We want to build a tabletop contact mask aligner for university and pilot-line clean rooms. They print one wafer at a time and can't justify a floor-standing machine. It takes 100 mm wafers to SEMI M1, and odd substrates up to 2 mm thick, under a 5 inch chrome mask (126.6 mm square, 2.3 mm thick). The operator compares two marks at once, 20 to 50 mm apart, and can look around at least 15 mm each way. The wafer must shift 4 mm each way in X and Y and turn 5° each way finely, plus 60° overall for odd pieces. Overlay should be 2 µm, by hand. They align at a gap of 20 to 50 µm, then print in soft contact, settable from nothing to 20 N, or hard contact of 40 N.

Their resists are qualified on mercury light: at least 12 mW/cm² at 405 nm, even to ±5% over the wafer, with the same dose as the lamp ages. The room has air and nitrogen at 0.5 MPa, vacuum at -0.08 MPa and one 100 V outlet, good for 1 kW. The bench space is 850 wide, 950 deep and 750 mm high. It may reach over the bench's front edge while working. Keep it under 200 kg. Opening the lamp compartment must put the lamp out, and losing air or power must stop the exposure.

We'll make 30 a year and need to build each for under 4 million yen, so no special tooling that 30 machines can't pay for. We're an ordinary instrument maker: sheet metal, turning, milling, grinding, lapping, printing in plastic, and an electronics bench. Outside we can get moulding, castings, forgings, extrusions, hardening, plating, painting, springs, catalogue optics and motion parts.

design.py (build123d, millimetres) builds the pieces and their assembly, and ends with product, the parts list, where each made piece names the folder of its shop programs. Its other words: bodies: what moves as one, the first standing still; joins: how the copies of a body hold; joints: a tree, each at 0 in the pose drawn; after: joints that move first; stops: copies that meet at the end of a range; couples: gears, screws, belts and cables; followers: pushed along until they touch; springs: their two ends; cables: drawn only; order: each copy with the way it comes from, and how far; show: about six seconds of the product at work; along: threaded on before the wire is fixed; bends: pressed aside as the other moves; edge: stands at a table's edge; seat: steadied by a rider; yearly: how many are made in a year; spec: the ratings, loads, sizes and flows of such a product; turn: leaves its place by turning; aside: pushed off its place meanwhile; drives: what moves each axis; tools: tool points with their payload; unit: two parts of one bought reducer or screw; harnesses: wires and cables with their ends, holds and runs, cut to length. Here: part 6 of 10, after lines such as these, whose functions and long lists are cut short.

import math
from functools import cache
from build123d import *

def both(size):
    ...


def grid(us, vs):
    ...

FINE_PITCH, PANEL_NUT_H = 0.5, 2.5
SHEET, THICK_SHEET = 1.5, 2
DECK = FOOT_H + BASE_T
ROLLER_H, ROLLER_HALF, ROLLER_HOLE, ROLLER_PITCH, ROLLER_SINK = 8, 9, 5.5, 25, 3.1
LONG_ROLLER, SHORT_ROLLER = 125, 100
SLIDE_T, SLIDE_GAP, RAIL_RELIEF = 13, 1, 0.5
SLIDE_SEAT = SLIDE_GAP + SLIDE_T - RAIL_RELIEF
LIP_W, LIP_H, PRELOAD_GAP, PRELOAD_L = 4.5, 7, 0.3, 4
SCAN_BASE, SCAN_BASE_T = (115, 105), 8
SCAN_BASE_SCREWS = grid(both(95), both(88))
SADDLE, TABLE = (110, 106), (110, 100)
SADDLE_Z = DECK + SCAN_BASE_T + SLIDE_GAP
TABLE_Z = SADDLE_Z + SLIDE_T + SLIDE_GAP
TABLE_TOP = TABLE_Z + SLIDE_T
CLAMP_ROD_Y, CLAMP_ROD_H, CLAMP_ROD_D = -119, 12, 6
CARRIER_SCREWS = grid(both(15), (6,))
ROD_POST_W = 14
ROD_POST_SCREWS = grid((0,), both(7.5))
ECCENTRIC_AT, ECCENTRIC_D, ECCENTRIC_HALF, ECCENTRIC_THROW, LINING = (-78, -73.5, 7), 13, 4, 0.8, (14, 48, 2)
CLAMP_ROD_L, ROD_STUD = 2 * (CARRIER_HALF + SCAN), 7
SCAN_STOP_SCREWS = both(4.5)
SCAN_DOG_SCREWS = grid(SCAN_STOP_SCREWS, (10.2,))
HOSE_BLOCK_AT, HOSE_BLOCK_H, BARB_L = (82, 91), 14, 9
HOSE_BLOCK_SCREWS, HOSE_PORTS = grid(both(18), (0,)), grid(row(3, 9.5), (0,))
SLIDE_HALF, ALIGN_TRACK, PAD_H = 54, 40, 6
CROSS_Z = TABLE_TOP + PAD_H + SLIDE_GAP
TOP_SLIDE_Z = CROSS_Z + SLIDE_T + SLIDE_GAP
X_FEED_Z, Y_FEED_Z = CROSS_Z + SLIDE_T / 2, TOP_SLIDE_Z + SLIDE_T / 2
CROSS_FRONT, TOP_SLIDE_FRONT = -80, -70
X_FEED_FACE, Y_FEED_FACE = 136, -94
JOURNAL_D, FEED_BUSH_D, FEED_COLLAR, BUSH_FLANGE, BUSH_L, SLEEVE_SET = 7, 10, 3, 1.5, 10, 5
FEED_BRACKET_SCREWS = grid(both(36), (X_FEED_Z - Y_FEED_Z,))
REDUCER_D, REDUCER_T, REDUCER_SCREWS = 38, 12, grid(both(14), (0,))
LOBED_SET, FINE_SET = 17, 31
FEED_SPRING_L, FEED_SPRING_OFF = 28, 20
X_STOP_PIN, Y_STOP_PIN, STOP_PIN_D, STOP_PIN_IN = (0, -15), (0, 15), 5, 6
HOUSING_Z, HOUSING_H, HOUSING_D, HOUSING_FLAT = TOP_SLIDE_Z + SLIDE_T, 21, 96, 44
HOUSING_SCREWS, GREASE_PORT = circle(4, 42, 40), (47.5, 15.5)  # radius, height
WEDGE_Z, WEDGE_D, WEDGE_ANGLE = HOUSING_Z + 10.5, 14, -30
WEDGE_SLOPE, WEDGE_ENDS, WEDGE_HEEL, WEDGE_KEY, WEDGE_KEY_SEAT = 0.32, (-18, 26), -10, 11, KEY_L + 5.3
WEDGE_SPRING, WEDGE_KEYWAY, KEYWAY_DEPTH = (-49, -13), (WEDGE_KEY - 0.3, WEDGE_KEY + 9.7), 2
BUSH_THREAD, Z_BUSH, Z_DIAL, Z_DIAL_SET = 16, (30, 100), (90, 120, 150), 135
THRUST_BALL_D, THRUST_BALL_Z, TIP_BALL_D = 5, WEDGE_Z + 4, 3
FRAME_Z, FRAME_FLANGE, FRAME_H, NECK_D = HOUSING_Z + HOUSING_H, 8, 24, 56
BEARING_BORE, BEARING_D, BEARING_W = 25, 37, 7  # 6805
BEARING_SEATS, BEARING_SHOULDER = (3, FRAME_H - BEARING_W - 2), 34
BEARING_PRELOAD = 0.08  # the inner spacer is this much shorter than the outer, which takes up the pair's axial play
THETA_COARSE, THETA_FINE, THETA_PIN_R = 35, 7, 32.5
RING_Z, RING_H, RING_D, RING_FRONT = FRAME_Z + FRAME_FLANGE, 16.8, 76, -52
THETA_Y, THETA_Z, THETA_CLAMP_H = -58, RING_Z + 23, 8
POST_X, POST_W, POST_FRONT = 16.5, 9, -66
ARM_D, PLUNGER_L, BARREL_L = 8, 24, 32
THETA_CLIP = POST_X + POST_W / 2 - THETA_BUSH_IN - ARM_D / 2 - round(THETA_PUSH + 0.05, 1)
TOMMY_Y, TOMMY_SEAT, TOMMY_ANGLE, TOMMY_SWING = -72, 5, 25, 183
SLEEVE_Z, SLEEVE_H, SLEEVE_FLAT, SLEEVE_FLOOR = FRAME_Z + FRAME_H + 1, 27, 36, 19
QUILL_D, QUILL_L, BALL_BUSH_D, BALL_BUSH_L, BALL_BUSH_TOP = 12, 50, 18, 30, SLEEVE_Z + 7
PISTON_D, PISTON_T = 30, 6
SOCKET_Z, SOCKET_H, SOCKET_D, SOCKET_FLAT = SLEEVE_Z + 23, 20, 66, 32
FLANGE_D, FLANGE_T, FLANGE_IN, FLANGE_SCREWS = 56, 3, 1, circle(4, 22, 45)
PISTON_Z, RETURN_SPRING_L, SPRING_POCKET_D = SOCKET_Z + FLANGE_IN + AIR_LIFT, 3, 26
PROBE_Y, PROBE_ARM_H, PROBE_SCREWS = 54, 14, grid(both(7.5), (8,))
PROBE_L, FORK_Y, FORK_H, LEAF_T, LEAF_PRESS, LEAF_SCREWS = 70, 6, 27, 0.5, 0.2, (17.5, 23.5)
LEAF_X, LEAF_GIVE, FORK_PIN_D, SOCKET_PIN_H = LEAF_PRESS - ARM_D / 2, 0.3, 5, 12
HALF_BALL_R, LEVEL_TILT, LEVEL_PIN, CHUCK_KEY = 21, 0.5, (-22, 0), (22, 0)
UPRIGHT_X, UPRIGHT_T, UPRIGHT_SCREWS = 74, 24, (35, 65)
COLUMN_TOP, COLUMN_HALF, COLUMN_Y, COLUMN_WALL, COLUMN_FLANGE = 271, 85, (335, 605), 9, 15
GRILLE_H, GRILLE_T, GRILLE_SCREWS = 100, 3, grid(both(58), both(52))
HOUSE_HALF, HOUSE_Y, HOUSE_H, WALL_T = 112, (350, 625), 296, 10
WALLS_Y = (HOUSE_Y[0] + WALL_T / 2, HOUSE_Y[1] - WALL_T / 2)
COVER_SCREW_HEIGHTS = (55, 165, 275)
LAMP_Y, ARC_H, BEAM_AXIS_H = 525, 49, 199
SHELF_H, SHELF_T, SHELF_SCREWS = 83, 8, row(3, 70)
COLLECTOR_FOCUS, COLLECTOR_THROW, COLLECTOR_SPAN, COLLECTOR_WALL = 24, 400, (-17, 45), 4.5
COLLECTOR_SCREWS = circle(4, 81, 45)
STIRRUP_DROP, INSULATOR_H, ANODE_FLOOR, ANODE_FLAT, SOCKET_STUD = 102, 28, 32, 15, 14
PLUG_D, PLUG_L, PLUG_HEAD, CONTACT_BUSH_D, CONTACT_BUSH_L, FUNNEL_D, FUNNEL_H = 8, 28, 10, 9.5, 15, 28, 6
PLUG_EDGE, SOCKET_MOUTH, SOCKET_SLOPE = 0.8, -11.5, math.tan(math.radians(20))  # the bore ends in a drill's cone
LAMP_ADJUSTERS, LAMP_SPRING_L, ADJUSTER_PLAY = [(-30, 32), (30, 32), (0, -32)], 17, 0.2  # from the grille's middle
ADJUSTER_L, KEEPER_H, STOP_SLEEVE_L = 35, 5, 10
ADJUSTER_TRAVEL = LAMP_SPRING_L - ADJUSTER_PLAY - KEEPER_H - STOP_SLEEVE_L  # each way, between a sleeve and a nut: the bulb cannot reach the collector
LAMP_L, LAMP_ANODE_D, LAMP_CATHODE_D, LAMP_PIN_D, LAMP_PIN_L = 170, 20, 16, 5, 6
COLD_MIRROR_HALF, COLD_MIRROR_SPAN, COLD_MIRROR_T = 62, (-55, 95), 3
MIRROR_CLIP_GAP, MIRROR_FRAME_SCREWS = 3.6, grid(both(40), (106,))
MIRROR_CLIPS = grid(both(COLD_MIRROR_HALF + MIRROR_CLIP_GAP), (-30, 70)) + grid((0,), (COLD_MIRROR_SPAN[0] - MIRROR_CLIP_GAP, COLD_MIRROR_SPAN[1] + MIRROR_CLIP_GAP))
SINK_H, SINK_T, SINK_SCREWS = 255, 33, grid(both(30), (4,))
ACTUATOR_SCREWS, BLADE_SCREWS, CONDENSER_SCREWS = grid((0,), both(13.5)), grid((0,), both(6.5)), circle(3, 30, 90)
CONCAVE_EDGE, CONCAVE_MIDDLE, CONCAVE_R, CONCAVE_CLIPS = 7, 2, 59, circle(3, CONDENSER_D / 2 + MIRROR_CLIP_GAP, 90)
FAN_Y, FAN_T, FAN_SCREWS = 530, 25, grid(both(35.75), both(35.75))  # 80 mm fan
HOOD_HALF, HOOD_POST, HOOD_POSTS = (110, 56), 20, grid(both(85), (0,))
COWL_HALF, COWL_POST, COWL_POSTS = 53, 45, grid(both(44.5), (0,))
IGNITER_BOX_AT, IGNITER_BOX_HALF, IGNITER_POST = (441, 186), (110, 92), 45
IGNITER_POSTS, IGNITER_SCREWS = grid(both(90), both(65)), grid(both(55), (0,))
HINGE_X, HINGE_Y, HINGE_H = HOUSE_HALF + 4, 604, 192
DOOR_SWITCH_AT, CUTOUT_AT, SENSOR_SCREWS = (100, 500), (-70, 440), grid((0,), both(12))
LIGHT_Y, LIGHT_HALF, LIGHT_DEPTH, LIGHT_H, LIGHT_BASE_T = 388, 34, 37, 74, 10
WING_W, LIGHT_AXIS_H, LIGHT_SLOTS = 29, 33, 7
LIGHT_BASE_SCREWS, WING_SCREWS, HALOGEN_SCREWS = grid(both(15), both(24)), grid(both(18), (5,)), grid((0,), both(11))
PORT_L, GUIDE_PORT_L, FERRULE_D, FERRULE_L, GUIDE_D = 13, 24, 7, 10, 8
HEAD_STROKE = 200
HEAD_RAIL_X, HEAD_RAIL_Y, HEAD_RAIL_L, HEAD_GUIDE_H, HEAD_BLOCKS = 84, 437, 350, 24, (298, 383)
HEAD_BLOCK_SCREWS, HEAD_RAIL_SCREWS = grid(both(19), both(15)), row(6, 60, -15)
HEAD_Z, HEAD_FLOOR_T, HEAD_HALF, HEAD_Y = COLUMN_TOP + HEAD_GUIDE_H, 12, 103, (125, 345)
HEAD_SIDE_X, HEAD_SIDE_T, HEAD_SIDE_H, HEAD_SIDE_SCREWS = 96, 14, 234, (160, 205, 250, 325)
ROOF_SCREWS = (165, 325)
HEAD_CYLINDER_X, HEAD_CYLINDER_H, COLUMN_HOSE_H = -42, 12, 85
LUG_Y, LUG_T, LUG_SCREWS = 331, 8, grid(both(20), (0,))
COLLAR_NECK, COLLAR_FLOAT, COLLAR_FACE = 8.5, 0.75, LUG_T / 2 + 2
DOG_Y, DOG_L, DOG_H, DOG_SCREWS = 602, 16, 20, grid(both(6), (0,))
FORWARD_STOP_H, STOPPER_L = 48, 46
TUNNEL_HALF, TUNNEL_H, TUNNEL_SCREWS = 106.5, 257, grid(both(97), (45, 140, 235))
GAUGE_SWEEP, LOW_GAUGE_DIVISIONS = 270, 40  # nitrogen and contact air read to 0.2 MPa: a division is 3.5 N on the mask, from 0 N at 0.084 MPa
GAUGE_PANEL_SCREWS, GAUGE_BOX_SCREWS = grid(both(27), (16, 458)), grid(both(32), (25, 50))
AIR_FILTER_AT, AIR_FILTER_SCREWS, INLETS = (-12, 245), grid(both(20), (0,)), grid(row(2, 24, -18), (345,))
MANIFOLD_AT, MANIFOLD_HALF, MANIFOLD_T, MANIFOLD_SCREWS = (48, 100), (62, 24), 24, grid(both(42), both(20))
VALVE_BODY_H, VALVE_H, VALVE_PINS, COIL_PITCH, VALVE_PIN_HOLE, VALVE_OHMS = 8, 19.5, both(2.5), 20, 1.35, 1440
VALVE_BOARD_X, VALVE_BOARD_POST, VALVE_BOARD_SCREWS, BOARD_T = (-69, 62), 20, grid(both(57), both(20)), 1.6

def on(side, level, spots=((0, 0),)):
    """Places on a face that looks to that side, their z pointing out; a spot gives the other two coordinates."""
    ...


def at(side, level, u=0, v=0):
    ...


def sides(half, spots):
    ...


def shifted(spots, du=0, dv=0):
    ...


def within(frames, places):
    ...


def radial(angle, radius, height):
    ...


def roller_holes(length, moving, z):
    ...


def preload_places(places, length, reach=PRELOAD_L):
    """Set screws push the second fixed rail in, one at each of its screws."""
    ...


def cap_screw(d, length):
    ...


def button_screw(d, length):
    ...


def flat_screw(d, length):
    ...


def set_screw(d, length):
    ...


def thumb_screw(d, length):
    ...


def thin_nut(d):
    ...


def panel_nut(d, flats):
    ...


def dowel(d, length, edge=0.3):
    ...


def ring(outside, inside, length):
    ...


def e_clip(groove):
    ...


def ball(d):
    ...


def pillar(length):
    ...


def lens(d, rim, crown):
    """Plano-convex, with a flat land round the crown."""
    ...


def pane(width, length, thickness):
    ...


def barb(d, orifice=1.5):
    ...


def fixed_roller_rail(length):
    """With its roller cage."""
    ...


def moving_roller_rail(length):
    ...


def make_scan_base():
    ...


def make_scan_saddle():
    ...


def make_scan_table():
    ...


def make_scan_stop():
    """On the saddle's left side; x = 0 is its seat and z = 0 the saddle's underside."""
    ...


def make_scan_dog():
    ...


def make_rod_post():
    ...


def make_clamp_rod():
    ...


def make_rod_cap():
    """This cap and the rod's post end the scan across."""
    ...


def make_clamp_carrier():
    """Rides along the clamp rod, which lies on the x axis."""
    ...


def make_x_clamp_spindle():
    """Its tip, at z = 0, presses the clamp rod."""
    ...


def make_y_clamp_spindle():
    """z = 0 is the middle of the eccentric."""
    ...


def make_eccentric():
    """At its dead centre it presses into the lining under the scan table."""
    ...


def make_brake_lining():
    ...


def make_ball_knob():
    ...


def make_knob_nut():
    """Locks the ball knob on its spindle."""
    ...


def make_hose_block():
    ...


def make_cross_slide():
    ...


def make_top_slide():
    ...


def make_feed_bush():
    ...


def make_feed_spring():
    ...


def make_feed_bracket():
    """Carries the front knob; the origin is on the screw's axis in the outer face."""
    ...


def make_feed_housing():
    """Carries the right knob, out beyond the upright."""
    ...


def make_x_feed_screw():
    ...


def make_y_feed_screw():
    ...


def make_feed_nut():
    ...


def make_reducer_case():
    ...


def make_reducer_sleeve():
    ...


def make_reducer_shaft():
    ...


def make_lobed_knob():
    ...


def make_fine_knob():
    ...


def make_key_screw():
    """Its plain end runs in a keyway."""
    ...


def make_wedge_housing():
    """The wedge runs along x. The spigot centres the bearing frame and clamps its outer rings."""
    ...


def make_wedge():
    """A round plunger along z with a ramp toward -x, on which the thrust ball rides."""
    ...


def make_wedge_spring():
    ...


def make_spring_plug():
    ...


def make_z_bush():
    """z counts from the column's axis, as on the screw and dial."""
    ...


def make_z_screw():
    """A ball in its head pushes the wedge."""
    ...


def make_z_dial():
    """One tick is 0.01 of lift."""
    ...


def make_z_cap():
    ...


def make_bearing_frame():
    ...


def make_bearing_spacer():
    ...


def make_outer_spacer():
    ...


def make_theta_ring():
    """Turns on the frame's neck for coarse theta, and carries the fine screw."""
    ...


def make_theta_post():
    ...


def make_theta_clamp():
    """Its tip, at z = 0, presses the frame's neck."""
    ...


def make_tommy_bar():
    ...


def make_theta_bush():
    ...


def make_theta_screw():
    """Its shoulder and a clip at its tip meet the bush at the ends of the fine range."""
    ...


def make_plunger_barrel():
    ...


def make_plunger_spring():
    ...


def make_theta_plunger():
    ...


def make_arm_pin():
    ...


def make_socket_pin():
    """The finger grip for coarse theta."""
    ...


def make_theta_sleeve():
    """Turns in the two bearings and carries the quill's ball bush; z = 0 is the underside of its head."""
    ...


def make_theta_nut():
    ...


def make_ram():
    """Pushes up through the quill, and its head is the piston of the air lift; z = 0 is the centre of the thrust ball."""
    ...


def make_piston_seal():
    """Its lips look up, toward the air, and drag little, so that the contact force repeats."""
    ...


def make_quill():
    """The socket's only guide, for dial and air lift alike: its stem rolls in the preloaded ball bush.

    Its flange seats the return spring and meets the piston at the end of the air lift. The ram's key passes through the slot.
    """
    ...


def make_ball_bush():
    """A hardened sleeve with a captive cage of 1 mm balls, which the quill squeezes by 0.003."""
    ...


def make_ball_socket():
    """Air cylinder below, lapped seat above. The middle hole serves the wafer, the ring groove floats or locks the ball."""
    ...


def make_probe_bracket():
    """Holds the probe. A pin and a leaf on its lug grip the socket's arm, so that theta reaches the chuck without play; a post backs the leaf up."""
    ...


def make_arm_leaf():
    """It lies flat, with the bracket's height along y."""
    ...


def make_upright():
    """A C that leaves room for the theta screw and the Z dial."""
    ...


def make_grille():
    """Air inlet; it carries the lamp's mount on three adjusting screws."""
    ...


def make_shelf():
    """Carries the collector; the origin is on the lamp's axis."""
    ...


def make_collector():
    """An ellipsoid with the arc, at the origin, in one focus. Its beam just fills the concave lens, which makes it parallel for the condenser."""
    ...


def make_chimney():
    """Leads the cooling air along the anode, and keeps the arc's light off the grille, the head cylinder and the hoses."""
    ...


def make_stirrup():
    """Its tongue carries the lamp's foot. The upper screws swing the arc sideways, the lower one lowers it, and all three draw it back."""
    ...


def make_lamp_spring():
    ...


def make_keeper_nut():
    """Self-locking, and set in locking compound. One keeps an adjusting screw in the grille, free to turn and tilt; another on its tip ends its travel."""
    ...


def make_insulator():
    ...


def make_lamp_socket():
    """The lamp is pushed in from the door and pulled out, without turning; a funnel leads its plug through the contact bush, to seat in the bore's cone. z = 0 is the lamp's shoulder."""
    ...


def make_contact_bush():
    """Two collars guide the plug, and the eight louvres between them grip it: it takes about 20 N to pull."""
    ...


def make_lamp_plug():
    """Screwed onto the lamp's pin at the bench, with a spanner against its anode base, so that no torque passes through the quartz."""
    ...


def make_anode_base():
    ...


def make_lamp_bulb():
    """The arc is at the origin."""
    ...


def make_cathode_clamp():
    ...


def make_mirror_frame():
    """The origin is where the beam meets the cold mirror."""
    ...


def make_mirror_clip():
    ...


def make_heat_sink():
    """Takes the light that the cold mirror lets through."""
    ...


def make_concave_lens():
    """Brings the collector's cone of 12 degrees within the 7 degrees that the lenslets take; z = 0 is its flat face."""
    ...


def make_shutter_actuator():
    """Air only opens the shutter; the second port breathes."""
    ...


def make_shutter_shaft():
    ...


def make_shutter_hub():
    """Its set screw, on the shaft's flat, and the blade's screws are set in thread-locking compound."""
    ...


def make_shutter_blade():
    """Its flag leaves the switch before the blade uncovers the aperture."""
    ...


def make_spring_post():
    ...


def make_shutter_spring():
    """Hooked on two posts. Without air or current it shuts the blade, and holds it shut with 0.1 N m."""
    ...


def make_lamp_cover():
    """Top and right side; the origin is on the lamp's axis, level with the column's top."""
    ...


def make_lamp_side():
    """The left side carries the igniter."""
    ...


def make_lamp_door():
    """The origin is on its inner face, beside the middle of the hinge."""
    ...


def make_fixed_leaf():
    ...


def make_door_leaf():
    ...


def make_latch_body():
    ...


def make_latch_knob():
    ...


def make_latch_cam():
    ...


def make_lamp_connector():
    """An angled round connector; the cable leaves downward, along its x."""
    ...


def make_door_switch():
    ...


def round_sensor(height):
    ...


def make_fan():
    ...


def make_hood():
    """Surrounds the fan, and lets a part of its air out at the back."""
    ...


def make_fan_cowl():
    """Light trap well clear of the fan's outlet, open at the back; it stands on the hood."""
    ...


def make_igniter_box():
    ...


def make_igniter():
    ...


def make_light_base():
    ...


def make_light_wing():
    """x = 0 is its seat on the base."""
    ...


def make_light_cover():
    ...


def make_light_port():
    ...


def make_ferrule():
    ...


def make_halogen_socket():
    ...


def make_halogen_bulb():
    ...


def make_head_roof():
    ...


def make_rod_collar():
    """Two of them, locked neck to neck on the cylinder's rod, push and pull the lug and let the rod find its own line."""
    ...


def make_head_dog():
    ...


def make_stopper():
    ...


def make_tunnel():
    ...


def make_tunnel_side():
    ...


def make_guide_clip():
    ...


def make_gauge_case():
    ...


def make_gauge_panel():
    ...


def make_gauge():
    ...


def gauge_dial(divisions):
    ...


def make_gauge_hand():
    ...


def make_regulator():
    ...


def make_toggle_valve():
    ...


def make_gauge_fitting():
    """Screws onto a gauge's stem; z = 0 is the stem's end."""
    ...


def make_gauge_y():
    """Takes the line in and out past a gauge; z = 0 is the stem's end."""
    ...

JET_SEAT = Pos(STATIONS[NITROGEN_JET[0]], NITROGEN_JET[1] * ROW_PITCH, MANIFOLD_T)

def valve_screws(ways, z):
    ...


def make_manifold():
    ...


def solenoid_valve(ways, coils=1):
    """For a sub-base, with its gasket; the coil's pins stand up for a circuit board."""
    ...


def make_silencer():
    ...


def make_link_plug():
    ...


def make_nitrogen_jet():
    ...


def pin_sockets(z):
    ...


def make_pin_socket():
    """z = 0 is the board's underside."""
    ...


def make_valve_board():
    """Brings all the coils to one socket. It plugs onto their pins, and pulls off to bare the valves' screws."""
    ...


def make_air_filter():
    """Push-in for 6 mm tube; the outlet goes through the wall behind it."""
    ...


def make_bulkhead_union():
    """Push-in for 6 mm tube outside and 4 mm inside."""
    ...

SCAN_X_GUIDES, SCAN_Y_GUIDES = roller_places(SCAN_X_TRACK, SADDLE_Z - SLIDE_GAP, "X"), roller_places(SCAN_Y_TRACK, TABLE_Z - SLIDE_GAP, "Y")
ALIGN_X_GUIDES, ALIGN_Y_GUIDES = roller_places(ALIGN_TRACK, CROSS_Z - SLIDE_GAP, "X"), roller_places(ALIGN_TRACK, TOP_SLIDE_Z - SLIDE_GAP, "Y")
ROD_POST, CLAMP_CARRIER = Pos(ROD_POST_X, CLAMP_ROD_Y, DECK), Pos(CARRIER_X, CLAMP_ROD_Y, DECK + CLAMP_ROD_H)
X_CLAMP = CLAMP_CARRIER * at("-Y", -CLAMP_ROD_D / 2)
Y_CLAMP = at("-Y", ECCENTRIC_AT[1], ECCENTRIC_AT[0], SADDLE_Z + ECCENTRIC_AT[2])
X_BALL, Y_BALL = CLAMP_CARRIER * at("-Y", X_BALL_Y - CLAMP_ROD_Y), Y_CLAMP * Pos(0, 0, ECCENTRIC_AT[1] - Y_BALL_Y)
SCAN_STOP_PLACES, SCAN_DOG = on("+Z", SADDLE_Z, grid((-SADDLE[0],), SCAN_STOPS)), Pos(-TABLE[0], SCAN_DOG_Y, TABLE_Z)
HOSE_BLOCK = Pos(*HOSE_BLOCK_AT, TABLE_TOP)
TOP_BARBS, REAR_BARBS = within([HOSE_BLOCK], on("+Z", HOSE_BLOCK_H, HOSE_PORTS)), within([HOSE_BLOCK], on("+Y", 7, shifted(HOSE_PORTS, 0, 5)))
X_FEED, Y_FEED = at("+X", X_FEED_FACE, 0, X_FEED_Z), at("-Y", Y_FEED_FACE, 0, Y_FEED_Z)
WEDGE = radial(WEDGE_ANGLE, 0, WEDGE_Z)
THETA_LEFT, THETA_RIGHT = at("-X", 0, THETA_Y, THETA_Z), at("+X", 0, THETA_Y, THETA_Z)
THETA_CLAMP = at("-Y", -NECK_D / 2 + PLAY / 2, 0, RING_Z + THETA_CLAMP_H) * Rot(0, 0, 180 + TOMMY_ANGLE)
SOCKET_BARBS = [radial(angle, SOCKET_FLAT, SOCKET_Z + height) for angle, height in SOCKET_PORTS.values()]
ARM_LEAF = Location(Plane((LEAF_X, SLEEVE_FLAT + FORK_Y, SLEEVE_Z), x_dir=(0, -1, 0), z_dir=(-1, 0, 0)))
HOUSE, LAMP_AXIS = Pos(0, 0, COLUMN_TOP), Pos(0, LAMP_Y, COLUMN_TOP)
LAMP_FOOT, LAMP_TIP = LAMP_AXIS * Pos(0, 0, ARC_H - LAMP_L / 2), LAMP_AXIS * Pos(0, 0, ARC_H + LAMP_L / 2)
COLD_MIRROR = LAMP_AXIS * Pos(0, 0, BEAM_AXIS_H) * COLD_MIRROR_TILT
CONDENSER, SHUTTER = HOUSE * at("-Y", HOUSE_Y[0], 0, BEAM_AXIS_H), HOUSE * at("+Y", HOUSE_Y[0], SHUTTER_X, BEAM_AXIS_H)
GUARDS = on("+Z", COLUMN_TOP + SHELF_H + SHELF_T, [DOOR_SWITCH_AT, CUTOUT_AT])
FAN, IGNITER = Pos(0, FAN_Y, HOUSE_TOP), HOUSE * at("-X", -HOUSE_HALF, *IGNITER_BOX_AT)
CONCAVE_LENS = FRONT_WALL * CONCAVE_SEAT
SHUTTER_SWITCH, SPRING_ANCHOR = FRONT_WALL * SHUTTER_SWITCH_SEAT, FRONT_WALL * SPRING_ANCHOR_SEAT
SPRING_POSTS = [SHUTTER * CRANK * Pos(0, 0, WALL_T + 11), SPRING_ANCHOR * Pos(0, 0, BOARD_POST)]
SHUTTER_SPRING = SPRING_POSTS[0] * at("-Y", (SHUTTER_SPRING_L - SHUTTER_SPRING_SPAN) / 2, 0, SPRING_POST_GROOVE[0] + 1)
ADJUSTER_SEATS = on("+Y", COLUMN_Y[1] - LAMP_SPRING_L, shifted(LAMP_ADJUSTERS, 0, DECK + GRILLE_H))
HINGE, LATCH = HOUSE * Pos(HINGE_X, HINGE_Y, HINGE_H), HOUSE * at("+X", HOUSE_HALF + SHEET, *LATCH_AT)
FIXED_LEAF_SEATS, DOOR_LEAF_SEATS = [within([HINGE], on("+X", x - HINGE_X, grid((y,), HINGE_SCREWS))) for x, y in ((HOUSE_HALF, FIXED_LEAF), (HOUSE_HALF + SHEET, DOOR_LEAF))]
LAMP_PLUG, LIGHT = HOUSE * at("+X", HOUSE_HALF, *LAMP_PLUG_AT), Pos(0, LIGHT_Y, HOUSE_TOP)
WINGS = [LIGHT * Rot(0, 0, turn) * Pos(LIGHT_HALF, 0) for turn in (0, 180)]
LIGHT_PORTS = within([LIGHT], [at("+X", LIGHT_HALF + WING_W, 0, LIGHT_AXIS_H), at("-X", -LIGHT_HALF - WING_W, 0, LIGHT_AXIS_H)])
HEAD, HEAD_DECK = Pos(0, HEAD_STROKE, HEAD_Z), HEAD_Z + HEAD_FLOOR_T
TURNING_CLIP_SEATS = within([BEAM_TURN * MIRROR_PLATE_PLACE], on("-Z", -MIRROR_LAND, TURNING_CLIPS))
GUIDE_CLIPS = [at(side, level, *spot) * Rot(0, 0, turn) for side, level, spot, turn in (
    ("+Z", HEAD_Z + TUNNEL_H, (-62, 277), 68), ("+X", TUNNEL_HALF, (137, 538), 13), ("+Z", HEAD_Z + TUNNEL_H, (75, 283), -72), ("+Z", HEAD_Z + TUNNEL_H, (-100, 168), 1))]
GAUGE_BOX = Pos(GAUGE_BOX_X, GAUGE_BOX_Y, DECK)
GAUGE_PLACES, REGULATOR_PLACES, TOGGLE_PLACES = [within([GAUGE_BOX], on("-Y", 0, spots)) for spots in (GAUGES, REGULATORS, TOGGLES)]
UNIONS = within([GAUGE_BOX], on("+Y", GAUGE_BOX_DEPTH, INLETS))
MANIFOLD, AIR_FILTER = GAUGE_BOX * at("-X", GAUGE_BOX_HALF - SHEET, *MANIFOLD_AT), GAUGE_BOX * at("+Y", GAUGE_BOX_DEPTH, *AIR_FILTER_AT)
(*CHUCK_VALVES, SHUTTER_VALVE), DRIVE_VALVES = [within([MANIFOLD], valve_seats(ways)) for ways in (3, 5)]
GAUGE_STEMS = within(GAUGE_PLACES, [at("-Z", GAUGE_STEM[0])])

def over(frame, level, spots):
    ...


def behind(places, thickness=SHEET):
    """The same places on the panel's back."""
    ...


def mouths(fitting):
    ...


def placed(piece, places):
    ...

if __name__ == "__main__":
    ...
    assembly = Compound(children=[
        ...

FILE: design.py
        *placed(cap_screw(4, 16), on("+Z", HEAD_DECK - 4, shifted(grid(both(HEAD_RAIL_X), HEAD_RAIL_SCREWS), 0, HEAD_RAIL_Y))),  # M4x16 screw
        HOUSE * at("+Y", DOG_Y - DOG_L / 2 - HEAD_STROKE, HEAD_RAIL_X, FORWARD_STOP_H) * make_stopper(),  # Stopper-2
        *placed(make_rod_collar(), [HOUSE * at(side, LUG_Y, HEAD_CYLINDER_X, HEAD_CYLINDER_H) for side in ("+Y", "-Y")]),  # Rod collar
        HOUSE * at("-Y", LUG_Y - COLLAR_FACE, HEAD_CYLINDER_X, HEAD_CYLINDER_H) * thin_nut(6),  # Lock nut-1
        Pos(HEAD_RAIL_X, DOG_Y, HEAD_DECK) * make_head_dog(),  # Head dog-1
        *placed(cap_screw(5, 25), on("+Z", HEAD_DECK + DOG_H - 5, shifted(DOG_SCREWS, HEAD_RAIL_X, DOG_Y))),  # M5x25 screw
        SHUTTER * make_shutter_actuator(),  # Shutter actuator-1
        SHUTTER * make_shutter_shaft(),  # Shutter shaft-1
        *placed(cap_screw(3, 12), over(SHUTTER, WALL_T - 3.5, ACTUATOR_SCREWS)),  # M3x12 screw
        SHUTTER * Pos(0, 0, WALL_T + 1) * make_shutter_hub(),  # Shutter hub-1
        SHUTTER * at("-X", -8, 0, WALL_T + 5.5) * set_screw(3, 6),  # M3x6 set screw-1
        SHUTTER * Pos(0, 0, WALL_T + 10) * make_shutter_blade(),  # Shutter blade-1
        *placed(button_screw(3, 6), over(SHUTTER, WALL_T + 11, BLADE_SCREWS)),  # M3x6 button screw
        *placed(make_spring_post(), SPRING_POSTS),  # Spring post
        SHUTTER_SPRING * make_shutter_spring(),  # Shutter spring-1
        SHUTTER_SWITCH * round_sensor(9),  # Shutter switch-1
        HEAD * Pos(0, 0, HEAD_FLOOR_T + HEAD_SIDE_H) * make_head_roof(),  # Head roof-1
        *placed(button_screw(3, 6), on("+Z", HEAD_DECK + HEAD_SIDE_H + SHEET, grid(both(HEAD_SIDE_X), ROOF_SCREWS))),  # Lid screw
        Pos(0, HOUSE_Y[0], HEAD_Z) * make_tunnel(),  # Tunnel-1
        Pos(0, HOUSE_Y[0], HEAD_Z) * make_tunnel_side(),  # Tunnel side-1
        *placed(cap_screw(3, 10), on("+Y", HOUSE_Y[0] + WALL_T - 3.5, shifted(TUNNEL_SCREWS, 0, HEAD_Z))),  # M3x10 screw
        LAMP_AXIS * Pos(0, 0, SHELF_H) * make_shelf(),  # Shelf-1
        *placed(cap_screw(4, 12), within([HOUSE * Pos(0, 0, SHELF_H + SHELF_T / 2)], on("-Y", HOUSE_Y[0] + 4.5, grid(SHELF_SCREWS, (0,))) + on("+Y", HOUSE_Y[1] - 4.5, grid(SHELF_SCREWS, (0,))))),  # M4x12 screw
        LAMP_AXIS * make_stirrup(),  # Stirrup-1
        LAMP_AXIS * Pos(0, 0, -STIRRUP_DROP) * make_insulator(),  # Insulator-1
        LAMP_AXIS * at("-Z", -STIRRUP_DROP - THICK_SHEET) * ring(12, 6.4, 1.6),  # Insulator washer-1
        LAMP_AXIS * at("-Z", -STIRRUP_DROP - THICK_SHEET - 1.6) * cap_screw(6, 12),  # Insulator screw-1
        LAMP_AXIS * Pos(0, 0, INSULATOR_H - STIRRUP_DROP) * thin_nut(6),  # Lock nut-2
        LAMP_FOOT * make_lamp_socket(),  # Lamp socket-1
        LAMP_FOOT * Pos(0, 0, SOCKET_MOUTH - CONTACT_BUSH_L) * make_contact_bush(),  # Contact bush-1
        LAMP_FOOT * make_lamp_plug(),  # Lamp plug-1
        LAMP_AXIS * Pos(0, 0, ARC_H) * make_lamp_bulb(),  # Lamp bulb-1
        LAMP_FOOT * make_anode_base(),  # Lamp anode base-1
        LAMP_TIP * Pos(0, 0, -25) * dowel(LAMP_CATHODE_D, 25),  # Lamp cathode base-1
        LAMP_TIP * make_cathode_clamp(),  # Cathode clamp-1
        LAMP_TIP * at("+X", LAMP_CATHODE_D / 2 + 5, 0, -11) * set_screw(4, 5),  # Lamp set screw-1
        *placed(make_lamp_spring(), ADJUSTER_SEATS),  # Lamp spring
        *placed(thumb_screw(4, ADJUSTER_L), within(ADJUSTER_SEATS, [Pos(0, 0, LAMP_SPRING_L + GRILLE_T)])),  # Lamp adjusting screw
        *placed(make_keeper_nut(), within(ADJUSTER_SEATS, [at("-Z", LAMP_SPRING_L - ADJUSTER_PLAY)])),  # Keeper nut
        *placed(make_keeper_nut(), within(ADJUSTER_SEATS, [at("-Z", -THICK_SHEET - 2 - ADJUSTER_TRAVEL)])),  # Keeper nut
        *placed(ring(7, 4.3, STOP_SLEEVE_L), within(ADJUSTER_SEATS, [Pos(0, 0, ADJUSTER_TRAVEL)])),  # Stop sleeve
        LAMP_AXIS * Pos(0, 0, ARC_H) * make_collector(),  # Collector-1
        LAMP_AXIS * Pos(0, 0, ARC_H + COLLECTOR_SPAN[0]) * make_chimney(),  # Chimney-1
        *placed(cap_screw(3, 10), over(LAMP_AXIS, ARC_H + COLLECTOR_SPAN[1], COLLECTOR_SCREWS)),  # M3x10 screw
        GUARDS[1] * round_sensor(12),  # Thermal cut-out-1
        *placed(cap_screw(3, 8), over(GUARDS[1], 2, SENSOR_SCREWS)),  # Optics screw
        LAMP_AXIS * Pos(0, 0, BEAM_AXIS_H) * make_mirror_frame(),  # Mirror frame-1
        COLD_MIRROR * Pos(0, sum(COLD_MIRROR_SPAN) / 2) * pane(2 * COLD_MIRROR_HALF, COLD_MIRROR_SPAN[1] - COLD_MIRROR_SPAN[0], COLD_MIRROR_T),  # Cold mirror-1
        *placed(make_mirror_clip(), over(COLD_MIRROR, 0, MIRROR_CLIPS)),  # Mirror clip
        *placed(cap_screw(3, 10), over(COLD_MIRROR, COLD_MIRROR_T + 2, MIRROR_CLIPS)),  # M3x10 screw
        *placed(make_mirror_clip(), TURNING_CLIP_SEATS),  # Mirror clip
        *placed(cap_screw(3, 8), within(TURNING_CLIP_SEATS, [Pos(0, 0, COLD_MIRROR_T + 2)])),  # Optics screw
        CONCAVE_LENS * Pos(0, 0, COLD_MIRROR_T) * make_concave_lens(),  # Concave lens-1
        *placed(make_mirror_clip(), over(CONCAVE_LENS, 0, CONCAVE_CLIPS)),  # Mirror clip
        *placed(cap_screw(3, 10), over(CONCAVE_LENS, COLD_MIRROR_T + 2, CONCAVE_CLIPS)),  # M3x10 screw
        *placed(cap_screw(4, 12), on("+Y", HOUSE_Y[1] - 4.5, shifted(MIRROR_FRAME_SCREWS, 0, COLUMN_TOP))),  # M4x12 screw
        HOUSE * Pos(0, HOUSE_Y[1] - WALL_T, SINK_H) * make_heat_sink(),  # Heat sink-1
        *placed(cap_screw(4, 12), on("+Y", HOUSE_Y[1] - 4.5, shifted(SINK_SCREWS, 0, COLUMN_TOP + SINK_H))),  # M4x12 screw
        LAMP_AXIS * make_lamp_cover(),  # Lamp cover-1
        LAMP_AXIS * make_lamp_side(),  # Lamp side-1
        LAMP_PLUG * make_lamp_connector(),  # Lamp connector-1
        *placed(panel_nut(20, 23), behind([LAMP_PLUG])),  # Connector nut
        *placed(button_screw(4, 8), within([HOUSE], sides(HOUSE_HALF, grid(WALLS_Y, COVER_SCREW_HEIGHTS)))),  # Cover screw
        GUARDS[0] * make_door_switch(),  # Door switch-1
        *placed(cap_screw(3, 8), over(GUARDS[0], 2, SENSOR_SCREWS)),  # Optics screw
        HOUSE * Pos(HOUSE_HALF, HINGE_Y, HINGE_H) * make_lamp_door(),  # Lamp door-1
        LATCH * make_latch_body(),  # Latch body-1
        LATCH * make_latch_knob(),  # Latch knob-1
        *placed(panel_nut(12, 15), behind([LATCH])),  # Latch nut
        LATCH * make_latch_cam(),  # Latch cam-1
        LATCH * at("-Z", -7) * button_screw(3, 6),  # M3x6 button screw-3
        HINGE * make_fixed_leaf(),  # Fixed leaf-1
        HINGE * make_door_leaf(),  # Door leaf-1
        *placed(button_screw(3, 5), within(FIXED_LEAF_SEATS + DOOR_LEAF_SEATS, [Pos(0, 0, 1.5)])),  # Hinge screw
        FAN * make_fan(),  # Fan-1
        *placed(cap_screw(3, 30), over(FAN, FAN_T, FAN_SCREWS)),  # M3x30 screw
        *placed(pillar(HOOD_POST), over(FAN, 0, HOOD_POSTS)),  # Hood pillar
        FAN * make_hood(),  # Hood-1
        *placed(button_screw(3, 6), over(FAN, HOOD_POST + SHEET, HOOD_POSTS)),  # Lid screw
        *placed(pillar(COWL_POST), over(FAN, 0, COWL_POSTS)),  # Long pillar
        FAN * make_fan_cowl(),  # Fan cowl-1
        *placed(button_screw(3, 6), over(FAN, COWL_POST + SHEET, COWL_POSTS)),  # Lid screw
        IGNITER * make_igniter(),  # Igniter-1
        *placed(button_screw(3, 6), over(IGNITER, 2, IGNITER_SCREWS)),  # M3x6 button screw
        *placed(pillar(IGNITER_POST), over(IGNITER, 0, IGNITER_POSTS)),  # Long pillar
        IGNITER * make_igniter_box(),  # Igniter box-1
        *placed(button_screw(3, 6), over(IGNITER, IGNITER_POST + SHEET, IGNITER_POSTS)),  # Lid screw
        Pos(0, COLUMN_Y[1], DECK + GRILLE_H) * make_grille(),  # Grille-1

        *placed(button_screw(4, 8), on("+Y", COLUMN_Y[1] + GRILLE_T, shifted(GRILLE_SCREWS, 0, DECK + GRILLE_H))),  # Cover screw
        LIGHT * make_light_base(),  # Light base-1
        *placed(cap_screw(3, 14), over(LIGHT, LIGHT_BASE_T, LIGHT_BASE_SCREWS)),  # Light base screw
        LIGHT * Pos(0, 0, LIGHT_BASE_T) * make_halogen_socket(),  # Halogen socket-1
        LIGHT * Pos(0, 0, LIGHT_BASE_T + 9) * make_halogen_bulb(),  # Halogen bulb-1
        *placed(cap_screw(3, 8), over(LIGHT, LIGHT_BASE_T + 3, HALOGEN_SCREWS)),  # Optics screw
        *placed(make_light_wing(), WINGS),  # Light wing
        *placed(lens(20, 2, 4), within(WINGS, [at("-X", 10, 0, LIGHT_AXIS_H)])),  # Yellow lens
        *placed(cap_screw(3, 20), within(WINGS, on("+X", WING_W - 15, WING_SCREWS))),  # M3x20 screw
        LIGHT * make_light_cover(),  # Light cover-1
        *placed(button_screw(4, 8), within([LIGHT], on("-Y", -LIGHT_DEPTH, [(0, LIGHT_BASE_T / 2)]) + on("+Y", LIGHT_DEPTH, grid(both(24), (LIGHT_BASE_T / 2,))))),  # Cover screw
        *placed(make_light_port(), LIGHT_PORTS),  # Light port
        *placed(make_ferrule(), within(LIGHT_PORTS, [Pos(0, 0, PORT_L)])),  # Ferrule
        *placed(set_screw(3, 6), within(LIGHT_PORTS, [at("+Y", FERRULE_D / 2 + 6, 0, 4.5)])),  # M3x6 set screw
        *placed(make_guide_clip(), GUIDE_CLIPS),  # Guide clip
        GAUGE_BOX * make_gauge_case(),  # Gauge case-1
        *placed(cap_screw(4, 10), over(GAUGE_BOX, SHEET, GAUGE_BOX_SCREWS)),  # Case screw
        MANIFOLD * make_manifold(),  # Manifold-1
        *placed(barb(5), mouths("Manifold barb")),  # Manifold barb
        *placed(barb(5, 0.4), mouths("Head choke")),  # Head choke
        *placed(barb(5, 0.25), mouths("Mask choke")),  # Mask choke
        *placed(barb(5, 0.2), mouths("Ball choke")),  # Ball choke
        *placed(barb(5, 0.15), mouths("Lift choke")),  # Lift choke
        MANIFOLD * JET_SEAT * Pos(0, 0, -0.25) * make_nitrogen_jet(),  # Nitrogen jet-1
        *placed(make_silencer(), mouths("Silencer")),  # Silencer
        *placed(make_link_plug(), mouths("Link plug")),  # Link plug
        *placed(solenoid_valve(3), CHUCK_VALVES),  # Chuck valve
        *placed(solenoid_valve(5, 2), DRIVE_VALVES),  # Drive valve
        SHUTTER_VALVE * solenoid_valve(3),  # Shutter valve-1
        *placed(cap_screw(2, 12), within([*CHUCK_VALVES, SHUTTER_VALVE], valve_screws(3, VALVE_BODY_H)) + within(DRIVE_VALVES, valve_screws(5, VALVE_BODY_H))),  # Valve screw
        *placed(pillar(VALVE_BOARD_POST), over(MANIFOLD, MANIFOLD_T, VALVE_BOARD_SCREWS)),  # Valve board pillar
        MANIFOLD * Pos(0, 0, MANIFOLD_T + VALVE_BOARD_POST) * make_valve_board(),  # Valve board-1
        *placed(make_pin_socket(), within([MANIFOLD], pin_sockets(MANIFOLD_T + VALVE_BOARD_POST))),  # Pin socket
        *placed(button_screw(3, 6), over(MANIFOLD, MANIFOLD_T + VALVE_BOARD_POST + BOARD_T, VALVE_BOARD_SCREWS)),  # M3x6 button screw
        *placed(button_screw(3, 6), within([MANIFOLD], on("-Z", -SHEET, MANIFOLD_SCREWS))),  # M3x6 button screw
        AIR_FILTER * make_air_filter(),  # Air filter-1
        *placed(cap_screw(3, 6), over(AIR_FILTER, 2, AIR_FILTER_SCREWS)),  # Air filter screw
        *placed(make_bulkhead_union(), UNIONS),  # Bulkhead union
        *placed(panel_nut(14, 17), behind(UNIONS)),  # Union nut
        GAUGE_BOX * make_gauge_panel(),  # Gauge panel-1
        *placed(make_gauge(), GAUGE_PLACES[::3]),  # Gauge
        *placed(gauge_dial(10), GAUGE_PLACES[::3]),  # Gauge dial
        *placed(make_gauge_hand(), GAUGE_PLACES[::3]),  # Gauge hand
        *placed(make_gauge(), GAUGE_PLACES[1:3]),  # Low gauge
        *placed(gauge_dial(LOW_GAUGE_DIVISIONS), GAUGE_PLACES[1:3]),  # Low gauge dial
        *placed(make_gauge_hand(), GAUGE_PLACES[1:3]),  # Low gauge hand
        *placed(ring(41, 37, PANEL_NUT_H), behind(GAUGE_PLACES)),  # Gauge nut
        GAUGE_STEMS[0] * make_gauge_y(),  # Gauge Y-1
        *placed(make_gauge_fitting(), GAUGE_STEMS[1:]),  # Gauge fitting
        *placed(make_regulator(), REGULATOR_PLACES[:2]),  # Regulator
        REGULATOR_PLACES[2] * make_regulator(),  # Drive regulator-1
        *placed(ring(29, 25, PANEL_NUT_H), REGULATOR_PLACES),  # Regulator nut
        *placed(make_toggle_valve(), TOGGLE_PLACES),  # Toggle valve
        *placed(panel_nut(6, 10), TOGGLE_PLACES),  # Toggle nut
        *placed(button_screw(3, 6), within([GAUGE_BOX], on("-Y", 0, GAUGE_PANEL_SCREWS))),  # Panel screw
        Pos(0, 0, DECK) * make_scan_base(),  # Scan base-1
        *placed(set_screw(3, PRELOAD_L), preload_places(SCAN_X_GUIDES, LONG_ROLLER) + preload_places(SCAN_Y_GUIDES, LONG_ROLLER)),  # Preload screw
        *placed(flat_screw(5, 16), on("+Z", DECK + SCAN_BASE_T, SCAN_BASE_SCREWS)),  # Scan base screw
        *placed(fixed_roller_rail(LONG_ROLLER), SCAN_X_GUIDES),  # Long fixed rail
        *placed(moving_roller_rail(LONG_ROLLER), SCAN_X_GUIDES),  # Long moving rail
        *placed(cap_screw(3, 10), within(SCAN_X_GUIDES, roller_holes(LONG_ROLLER, False, ROLLER_H - ROLLER_SINK))),  # Roller rail screw
        Pos(0, 0, SADDLE_Z) * make_scan_saddle(),  # Scan saddle-1
        *placed(flat_screw(4, 12), within(SCAN_X_GUIDES, roller_holes(LONG_ROLLER, True, SLIDE_SEAT))),  # Slide screw
        CLAMP_CARRIER * make_clamp_carrier(),  # Clamp carrier-1
        *placed(cap_screw(3, 12), within([CLAMP_CARRIER], on("-Y", -SADDLE[1] - CLAMP_ROD_Y - 5, CARRIER_SCREWS))),  # M3x12 screw
        ROD_POST * make_rod_post(),  # Rod post-1
        *placed(cap_screw(3, 20), over(ROD_POST, CLAMP_ROD_H + 2, ROD_POST_SCREWS)),  # M3x20 screw
        ROD_POST * at("+X", ROD_POST_W / 2, 0, CLAMP_ROD_H) * make_clamp_rod(),  # Clamp rod-1
        ROD_POST * at("+X", ROD_POST_W / 2 + CLAMP_ROD_L, 0, CLAMP_ROD_H) * make_rod_cap(),  # Rod cap-1
        X_CLAMP * make_x_clamp_spindle(),  # X clamp spindle-1
        X_BALL * make_ball_knob(),  # Ball knob-1
        X_BALL * Pos(0, 0, 7) * make_knob_nut(),  # Knob nut-1
        Y_CLAMP * make_eccentric(),  # Eccentric-1
        Y_CLAMP * make_y_clamp_spindle(),  # Y clamp spindle-1
        Y_BALL * make_ball_knob(),  # Ball knob-2
        Y_BALL * Pos(0, 0, 7) * make_knob_nut(),  # Knob nut-2
        *placed(fixed_roller_rail(LONG_ROLLER), SCAN_Y_GUIDES),  # Long fixed rail
        *placed(moving_roller_rail(LONG_ROLLER), SCAN_Y_GUIDES),  # Long moving rail
        *placed(cap_screw(3, 10), within(SCAN_Y_GUIDES, roller_holes(LONG_ROLLER, False, ROLLER_H - ROLLER_SINK))),  # Roller rail screw
        Pos(0, 0, TABLE_Z) * make_scan_table(),  # Scan table-1
        Pos(*ECCENTRIC_AT[:2], TABLE_Z) * make_brake_lining(),  # Brake lining-1
        Pos(*X_STOP_PIN, TABLE_TOP + PAD_H - STOP_PIN_IN) * dowel(STOP_PIN_D, 10),  # Stop pin-1
        *placed(make_upright(), on("+Z", TABLE_TOP, grid(both(UPRIGHT_X), (0,)))),  # Upright
        *placed(cap_screw(6, 16), on("-Z", TABLE_Z + 7, grid(both(UPRIGHT_X), UPRIGHT_SCREWS))),  # M6x16 screw
        *placed(flat_screw(4, 12), within(SCAN_Y_GUIDES, roller_holes(LONG_ROLLER, True, SLIDE_SEAT))),  # Slide screw
        X_FEED * make_feed_housing(),  # Feed housing-1
        SCAN_DOG * make_scan_dog(),  # Scan dog-1
        *placed(cap_screw(3, 16), within([SCAN_DOG], on("-X", -12, SCAN_DOG_SCREWS))),  # M3x16 screw
        *placed(make_scan_stop(), SCAN_STOP_PLACES),  # Scan stop
        *placed(cap_screw(3, 16), within(SCAN_STOP_PLACES, on("-X", -12, grid(SCAN_STOP_SCREWS, (SLIDE_T / 2,))))),  # M3x16 screw
        HOSE_BLOCK * make_hose_block(),  # Hose block-1
        *placed(cap_screw(3, 16), over(HOSE_BLOCK, HOSE_BLOCK_H - 3, HOSE_BLOCK_SCREWS)),  # M3x16 screw
        *placed(barb(5), TOP_BARBS + REAR_BARBS),  # Barb
        *placed(fixed_roller_rail(SHORT_ROLLER), ALIGN_X_GUIDES),  # Short fixed rail
        *placed(moving_roller_rail(SHORT_ROLLER), ALIGN_X_GUIDES),  # Short moving rail
        *placed(cap_screw(3, 10), within(ALIGN_X_GUIDES, roller_holes(SHORT_ROLLER, False, ROLLER_H - ROLLER_SINK))),  # Roller rail screw
        Pos(0, 0, CROSS_Z) * make_cross_slide(),  # Cross slide-1
        *placed(set_screw(3, PRELOAD_L), preload_places(ALIGN_X_GUIDES, SHORT_ROLLER) + preload_places(ALIGN_Y_GUIDES, SHORT_ROLLER)),  # Preload screw
        at("+X", SLIDE_HALF, 0, X_FEED_Z) * make_feed_nut(),  # Feed nut-1
        Pos(*Y_STOP_PIN, CROSS_Z + SLIDE_T - STOP_PIN_IN) * dowel(STOP_PIN_D, 10),  # Stop pin-2
        at("-X", UPRIGHT_X - UPRIGHT_T / 2, FEED_SPRING_OFF, X_FEED_Z) * make_feed_spring(),  # Feed spring-1
        *placed(flat_screw(4, 12), within(ALIGN_X_GUIDES, roller_holes(SHORT_ROLLER, True, SLIDE_SEAT))),  # Slide screw
        *placed(fixed_roller_rail(SHORT_ROLLER), ALIGN_Y_GUIDES),  # Short fixed rail
        *placed(moving_roller_rail(SHORT_ROLLER), ALIGN_Y_GUIDES),  # Short moving rail
        *placed(cap_screw(3, 10), within(ALIGN_Y_GUIDES, roller_holes(SHORT_ROLLER, False, ROLLER_H - ROLLER_SINK))),  # Roller rail screw
        Pos(0, 0, TOP_SLIDE_Z) * make_top_slide(),  # Top slide-1
        *placed(flat_screw(4, 12), within(ALIGN_Y_GUIDES, roller_holes(SHORT_ROLLER, True, SLIDE_SEAT))),  # Slide screw
        at("-Y", TOP_SLIDE_FRONT, 0, Y_FEED_Z) * make_feed_nut(),  # Feed nut-2
        at("+Y", CROSS_FRONT, -FEED_SPRING_OFF, Y_FEED_Z) * make_feed_spring(),  # Feed spring-2
        Pos(0, Y_FEED_FACE, Y_FEED_Z) * make_feed_bracket(),  # Feed bracket-1
        *placed(cap_screw(4, 16), on("-Y", Y_FEED_FACE + 5, shifted(FEED_BRACKET_SCREWS, 0, Y_FEED_Z))),  # M4x16 screw
        X_FEED * Pos(0, 0, -FEED_COLLAR) * make_feed_bush(),  # Feed bush-1
        X_FEED * make_x_feed_screw(),  # X feed screw-1
        X_FEED * make_reducer_case(),  # Reducer case-1
        X_FEED * make_reducer_sleeve(),  # Reducer sleeve-1
        X_FEED * make_reducer_shaft(),  # Reducer shaft-1
        X_FEED * at("+Y", 5, 0, SLEEVE_SET) * set_screw(3, 3),  # Sleeve set screw-1
        *placed(cap_screw(3, 12), over(X_FEED, REDUCER_T - 5, REDUCER_SCREWS)),  # M3x12 screw
        X_FEED * make_lobed_knob(),  # Lobed knob-1
        X_FEED * at("+Y", 16, 0, LOBED_SET) * set_screw(4, 10),  # Lobed knob screw-1
        X_FEED * make_fine_knob(),  # Fine knob-1
        X_FEED * at("+Y", 6, 0, FINE_SET) * set_screw(3, 4),  # M3x4 set screw-1
        Y_FEED * Pos(0, 0, -FEED_COLLAR) * make_feed_bush(),  # Feed bush-2
        Y_FEED * make_y_feed_screw(),  # Y feed screw-1
        Y_FEED * make_reducer_case(),  # Reducer case-2
        Y_FEED * make_reducer_sleeve(),  # Reducer sleeve-2
        Y_FEED * make_reducer_shaft(),  # Reducer shaft-2
        Y_FEED * at("+Y", 5, 0, SLEEVE_SET) * set_screw(3, 3),  # Sleeve set screw-2
        *placed(cap_screw(3, 12), over(Y_FEED, REDUCER_T - 5, REDUCER_SCREWS)),  # M3x12 screw
        Y_FEED * make_lobed_knob(),  # Lobed knob-2
        Y_FEED * at("+Y", 16, 0, LOBED_SET) * set_screw(4, 10),  # Lobed knob screw-2
        Y_FEED * make_fine_knob(),  # Fine knob-2
        Y_FEED * at("+Y", 6, 0, FINE_SET) * set_screw(3, 4),  # M3x4 set screw-2
        Pos(0, 0, HOUSING_Z) * Rot(0, 0, WEDGE_ANGLE) * make_wedge_housing(),  # Wedge housing-1
        WEDGE * make_wedge(),  # Wedge-1
        WEDGE * at("-Y", -WEDGE_KEY_SEAT, 0, WEDGE_KEY) * make_key_screw(),  # Key screw-1
        radial(-90, GREASE_PORT[0], HOUSING_Z + GREASE_PORT[1]) * button_screw(5, 6),  # Grease screw-1
        WEDGE * Pos(0, 0, WEDGE_SPRING[0]) * make_wedge_spring(),  # Wedge spring-1
        WEDGE * at("-Z", -HOUSING_FLAT) * make_spring_plug(),  # Spring plug-1
        WEDGE * make_z_bush(),  # Z bush-1
        WEDGE * make_z_screw(),  # Z screw-1
        WEDGE * Pos(0, 0, WEDGE_ENDS[1] + TIP_BALL_D / 2) * ball(TIP_BALL_D),  # Tip ball-1
        WEDGE * make_z_dial(),  # Z dial-1
        WEDGE * at("-X", -10.5, 0, Z_DIAL_SET) * set_screw(4, 8),  # Z dial screw-1
        WEDGE * Pos(0, 0, Z_DIAL[2]) * make_z_cap(),  # Z cap-1
        Pos(0, 0, FRAME_Z) * make_bearing_frame(),  # Bearing frame-1
        Pos(0, THETA_PIN_R, RING_Z - 5) * dowel(3, 8),  # Short dowel-1
        Pos(0, 0, FRAME_Z + BEARING_SEATS[0]) * ring(BEARING_D, 29.3, BEARING_W),  # Bearing outer ring-1
        Pos(0, 0, FRAME_Z + BEARING_SEATS[0] + BEARING_PRELOAD) * ring(28.8, BEARING_BORE, BEARING_W),  # Bearing inner ring-1
        Pos(0, 0, FRAME_Z) * make_bearing_spacer(),  # Bearing spacer-1
        Pos(0, 0, FRAME_Z) * make_outer_spacer(),  # Outer spacer-1
        Pos(0, 0, FRAME_Z + BEARING_SEATS[1]) * ring(BEARING_D, 29.3, BEARING_W),  # Bearing outer ring-2
        Pos(0, 0, FRAME_Z + BEARING_SEATS[1]) * ring(28.8, BEARING_BORE, BEARING_W),  # Bearing inner ring-2
        Pos(0, 0, RING_Z) * make_theta_ring(),  # Theta ring-1
        Pos(0, 0, SLEEVE_Z) * make_theta_sleeve(),  # Theta sleeve-1
        Pos(0, 0, BALL_BUSH_TOP - BALL_BUSH_L) * make_ball_bush(),  # Ball bush-1
        Pos(0, 0, FRAME_Z + BEARING_SEATS[0] + BEARING_PRELOAD) * make_theta_nut(),  # Theta nut-1
        *placed(cap_screw(4, 30), on("+Z", RING_Z - 4, HOUSING_SCREWS)),  # Frame screw
        at("-Y", -SLEEVE_FLAT, 0, THETA_Z) * make_arm_pin(),  # Arm pin-1
        Pos(-POST_X, 0, RING_Z) * make_theta_post(),  # Theta post-1
        THETA_LEFT * Pos(0, 0, POST_X + POST_W / 2) * make_theta_bush(),  # Theta bush-1
        at("-Y", THETA_Y - 12, -POST_X, THETA_Z) * cap_screw(3, 8),  # Post lock screw-1
        THETA_LEFT * Pos(0, 0, ARM_D / 2) * make_theta_screw(),  # Theta screw-1
        THETA_LEFT * Pos(0, 0, ARM_D / 2 + THETA_CLIP - 0.62) * e_clip(3.2),  # Theta clip-1
        Pos(POST_X, 0, RING_Z) * make_theta_post(),  # Theta post-2
        THETA_RIGHT * Pos(0, 0, POST_X + POST_W / 2) * make_plunger_barrel(),  # Plunger barrel-1
        at("-Y", THETA_Y - 12, POST_X, THETA_Z) * cap_screw(3, 8),  # Post lock screw-2
        THETA_RIGHT * Pos(0, 0, ARM_D / 2 + PLUNGER_L) * make_plunger_spring(),  # Plunger spring-1
        THETA_RIGHT * Pos(0, 0, ARM_D / 2) * make_theta_plunger(),  # Theta plunger-1
        *placed(button_screw(4, 20), on("-Y", POST_FRONT, grid(both(POST_X), (RING_Z + THETA_CLAMP_H,)))),  # Post screw
        THETA_CLAMP * make_theta_clamp(),  # Theta clamp-1
        THETA_CLAMP * at("+X", 0, 0, -TOMMY_Y - NECK_D / 2) * make_tommy_bar(),  # Tommy bar-1
        Pos(0, 0, THRUST_BALL_Z) * make_ram(),  # Ram-1
        Pos(0, 0, THRUST_BALL_Z) * ball(THRUST_BALL_D),  # Thrust ball-1
        Pos(0, 0, PISTON_Z - RETURN_SPRING_L) * ring(25, 19, RETURN_SPRING_L),  # Return spring-1
        Pos(0, 0, PISTON_Z + PISTON_T / 2) * make_piston_seal(),  # Piston seal-1
        Pos(0, 0, SOCKET_Z) * make_ball_socket(),  # Ball socket-1
        Pos(0, 0, SOCKET_Z) * make_quill(),  # Quill-1
        *placed(flat_screw(3, 8), on("-Z", SOCKET_Z - FLANGE_T, FLANGE_SCREWS)),  # Quill screw
        Pos(*LEVEL_PIN, SOCKET_Z + SOCKET_H - 4) * dowel(2, 8),  # Guide pin-1
        *placed(barb(5), SOCKET_BARBS),  # Barb
        radial(90, SOCKET_FLAT, SOCKET_Z + PROBE_ARM_H) * make_arm_pin(),  # Arm pin-2
        radial(-90, SOCKET_FLAT, SOCKET_Z + SOCKET_PIN_H) * make_socket_pin(),  # Socket pin-1
        Pos(0, SLEEVE_FLAT, SLEEVE_Z) * make_probe_bracket(),  # Probe bracket-1
        Pos((ARM_D + FORK_PIN_D) / 2, SLEEVE_FLAT + FORK_Y, SLEEVE_Z + FORK_H - 8) * dowel(FORK_PIN_D, 24),  # Fork pin-1
        ARM_LEAF * make_arm_leaf(),  # Arm leaf-1
        *placed(button_screw(3, 4), over(ARM_LEAF, LEAF_T, grid((0,), LEAF_SCREWS))),  # Leaf screw
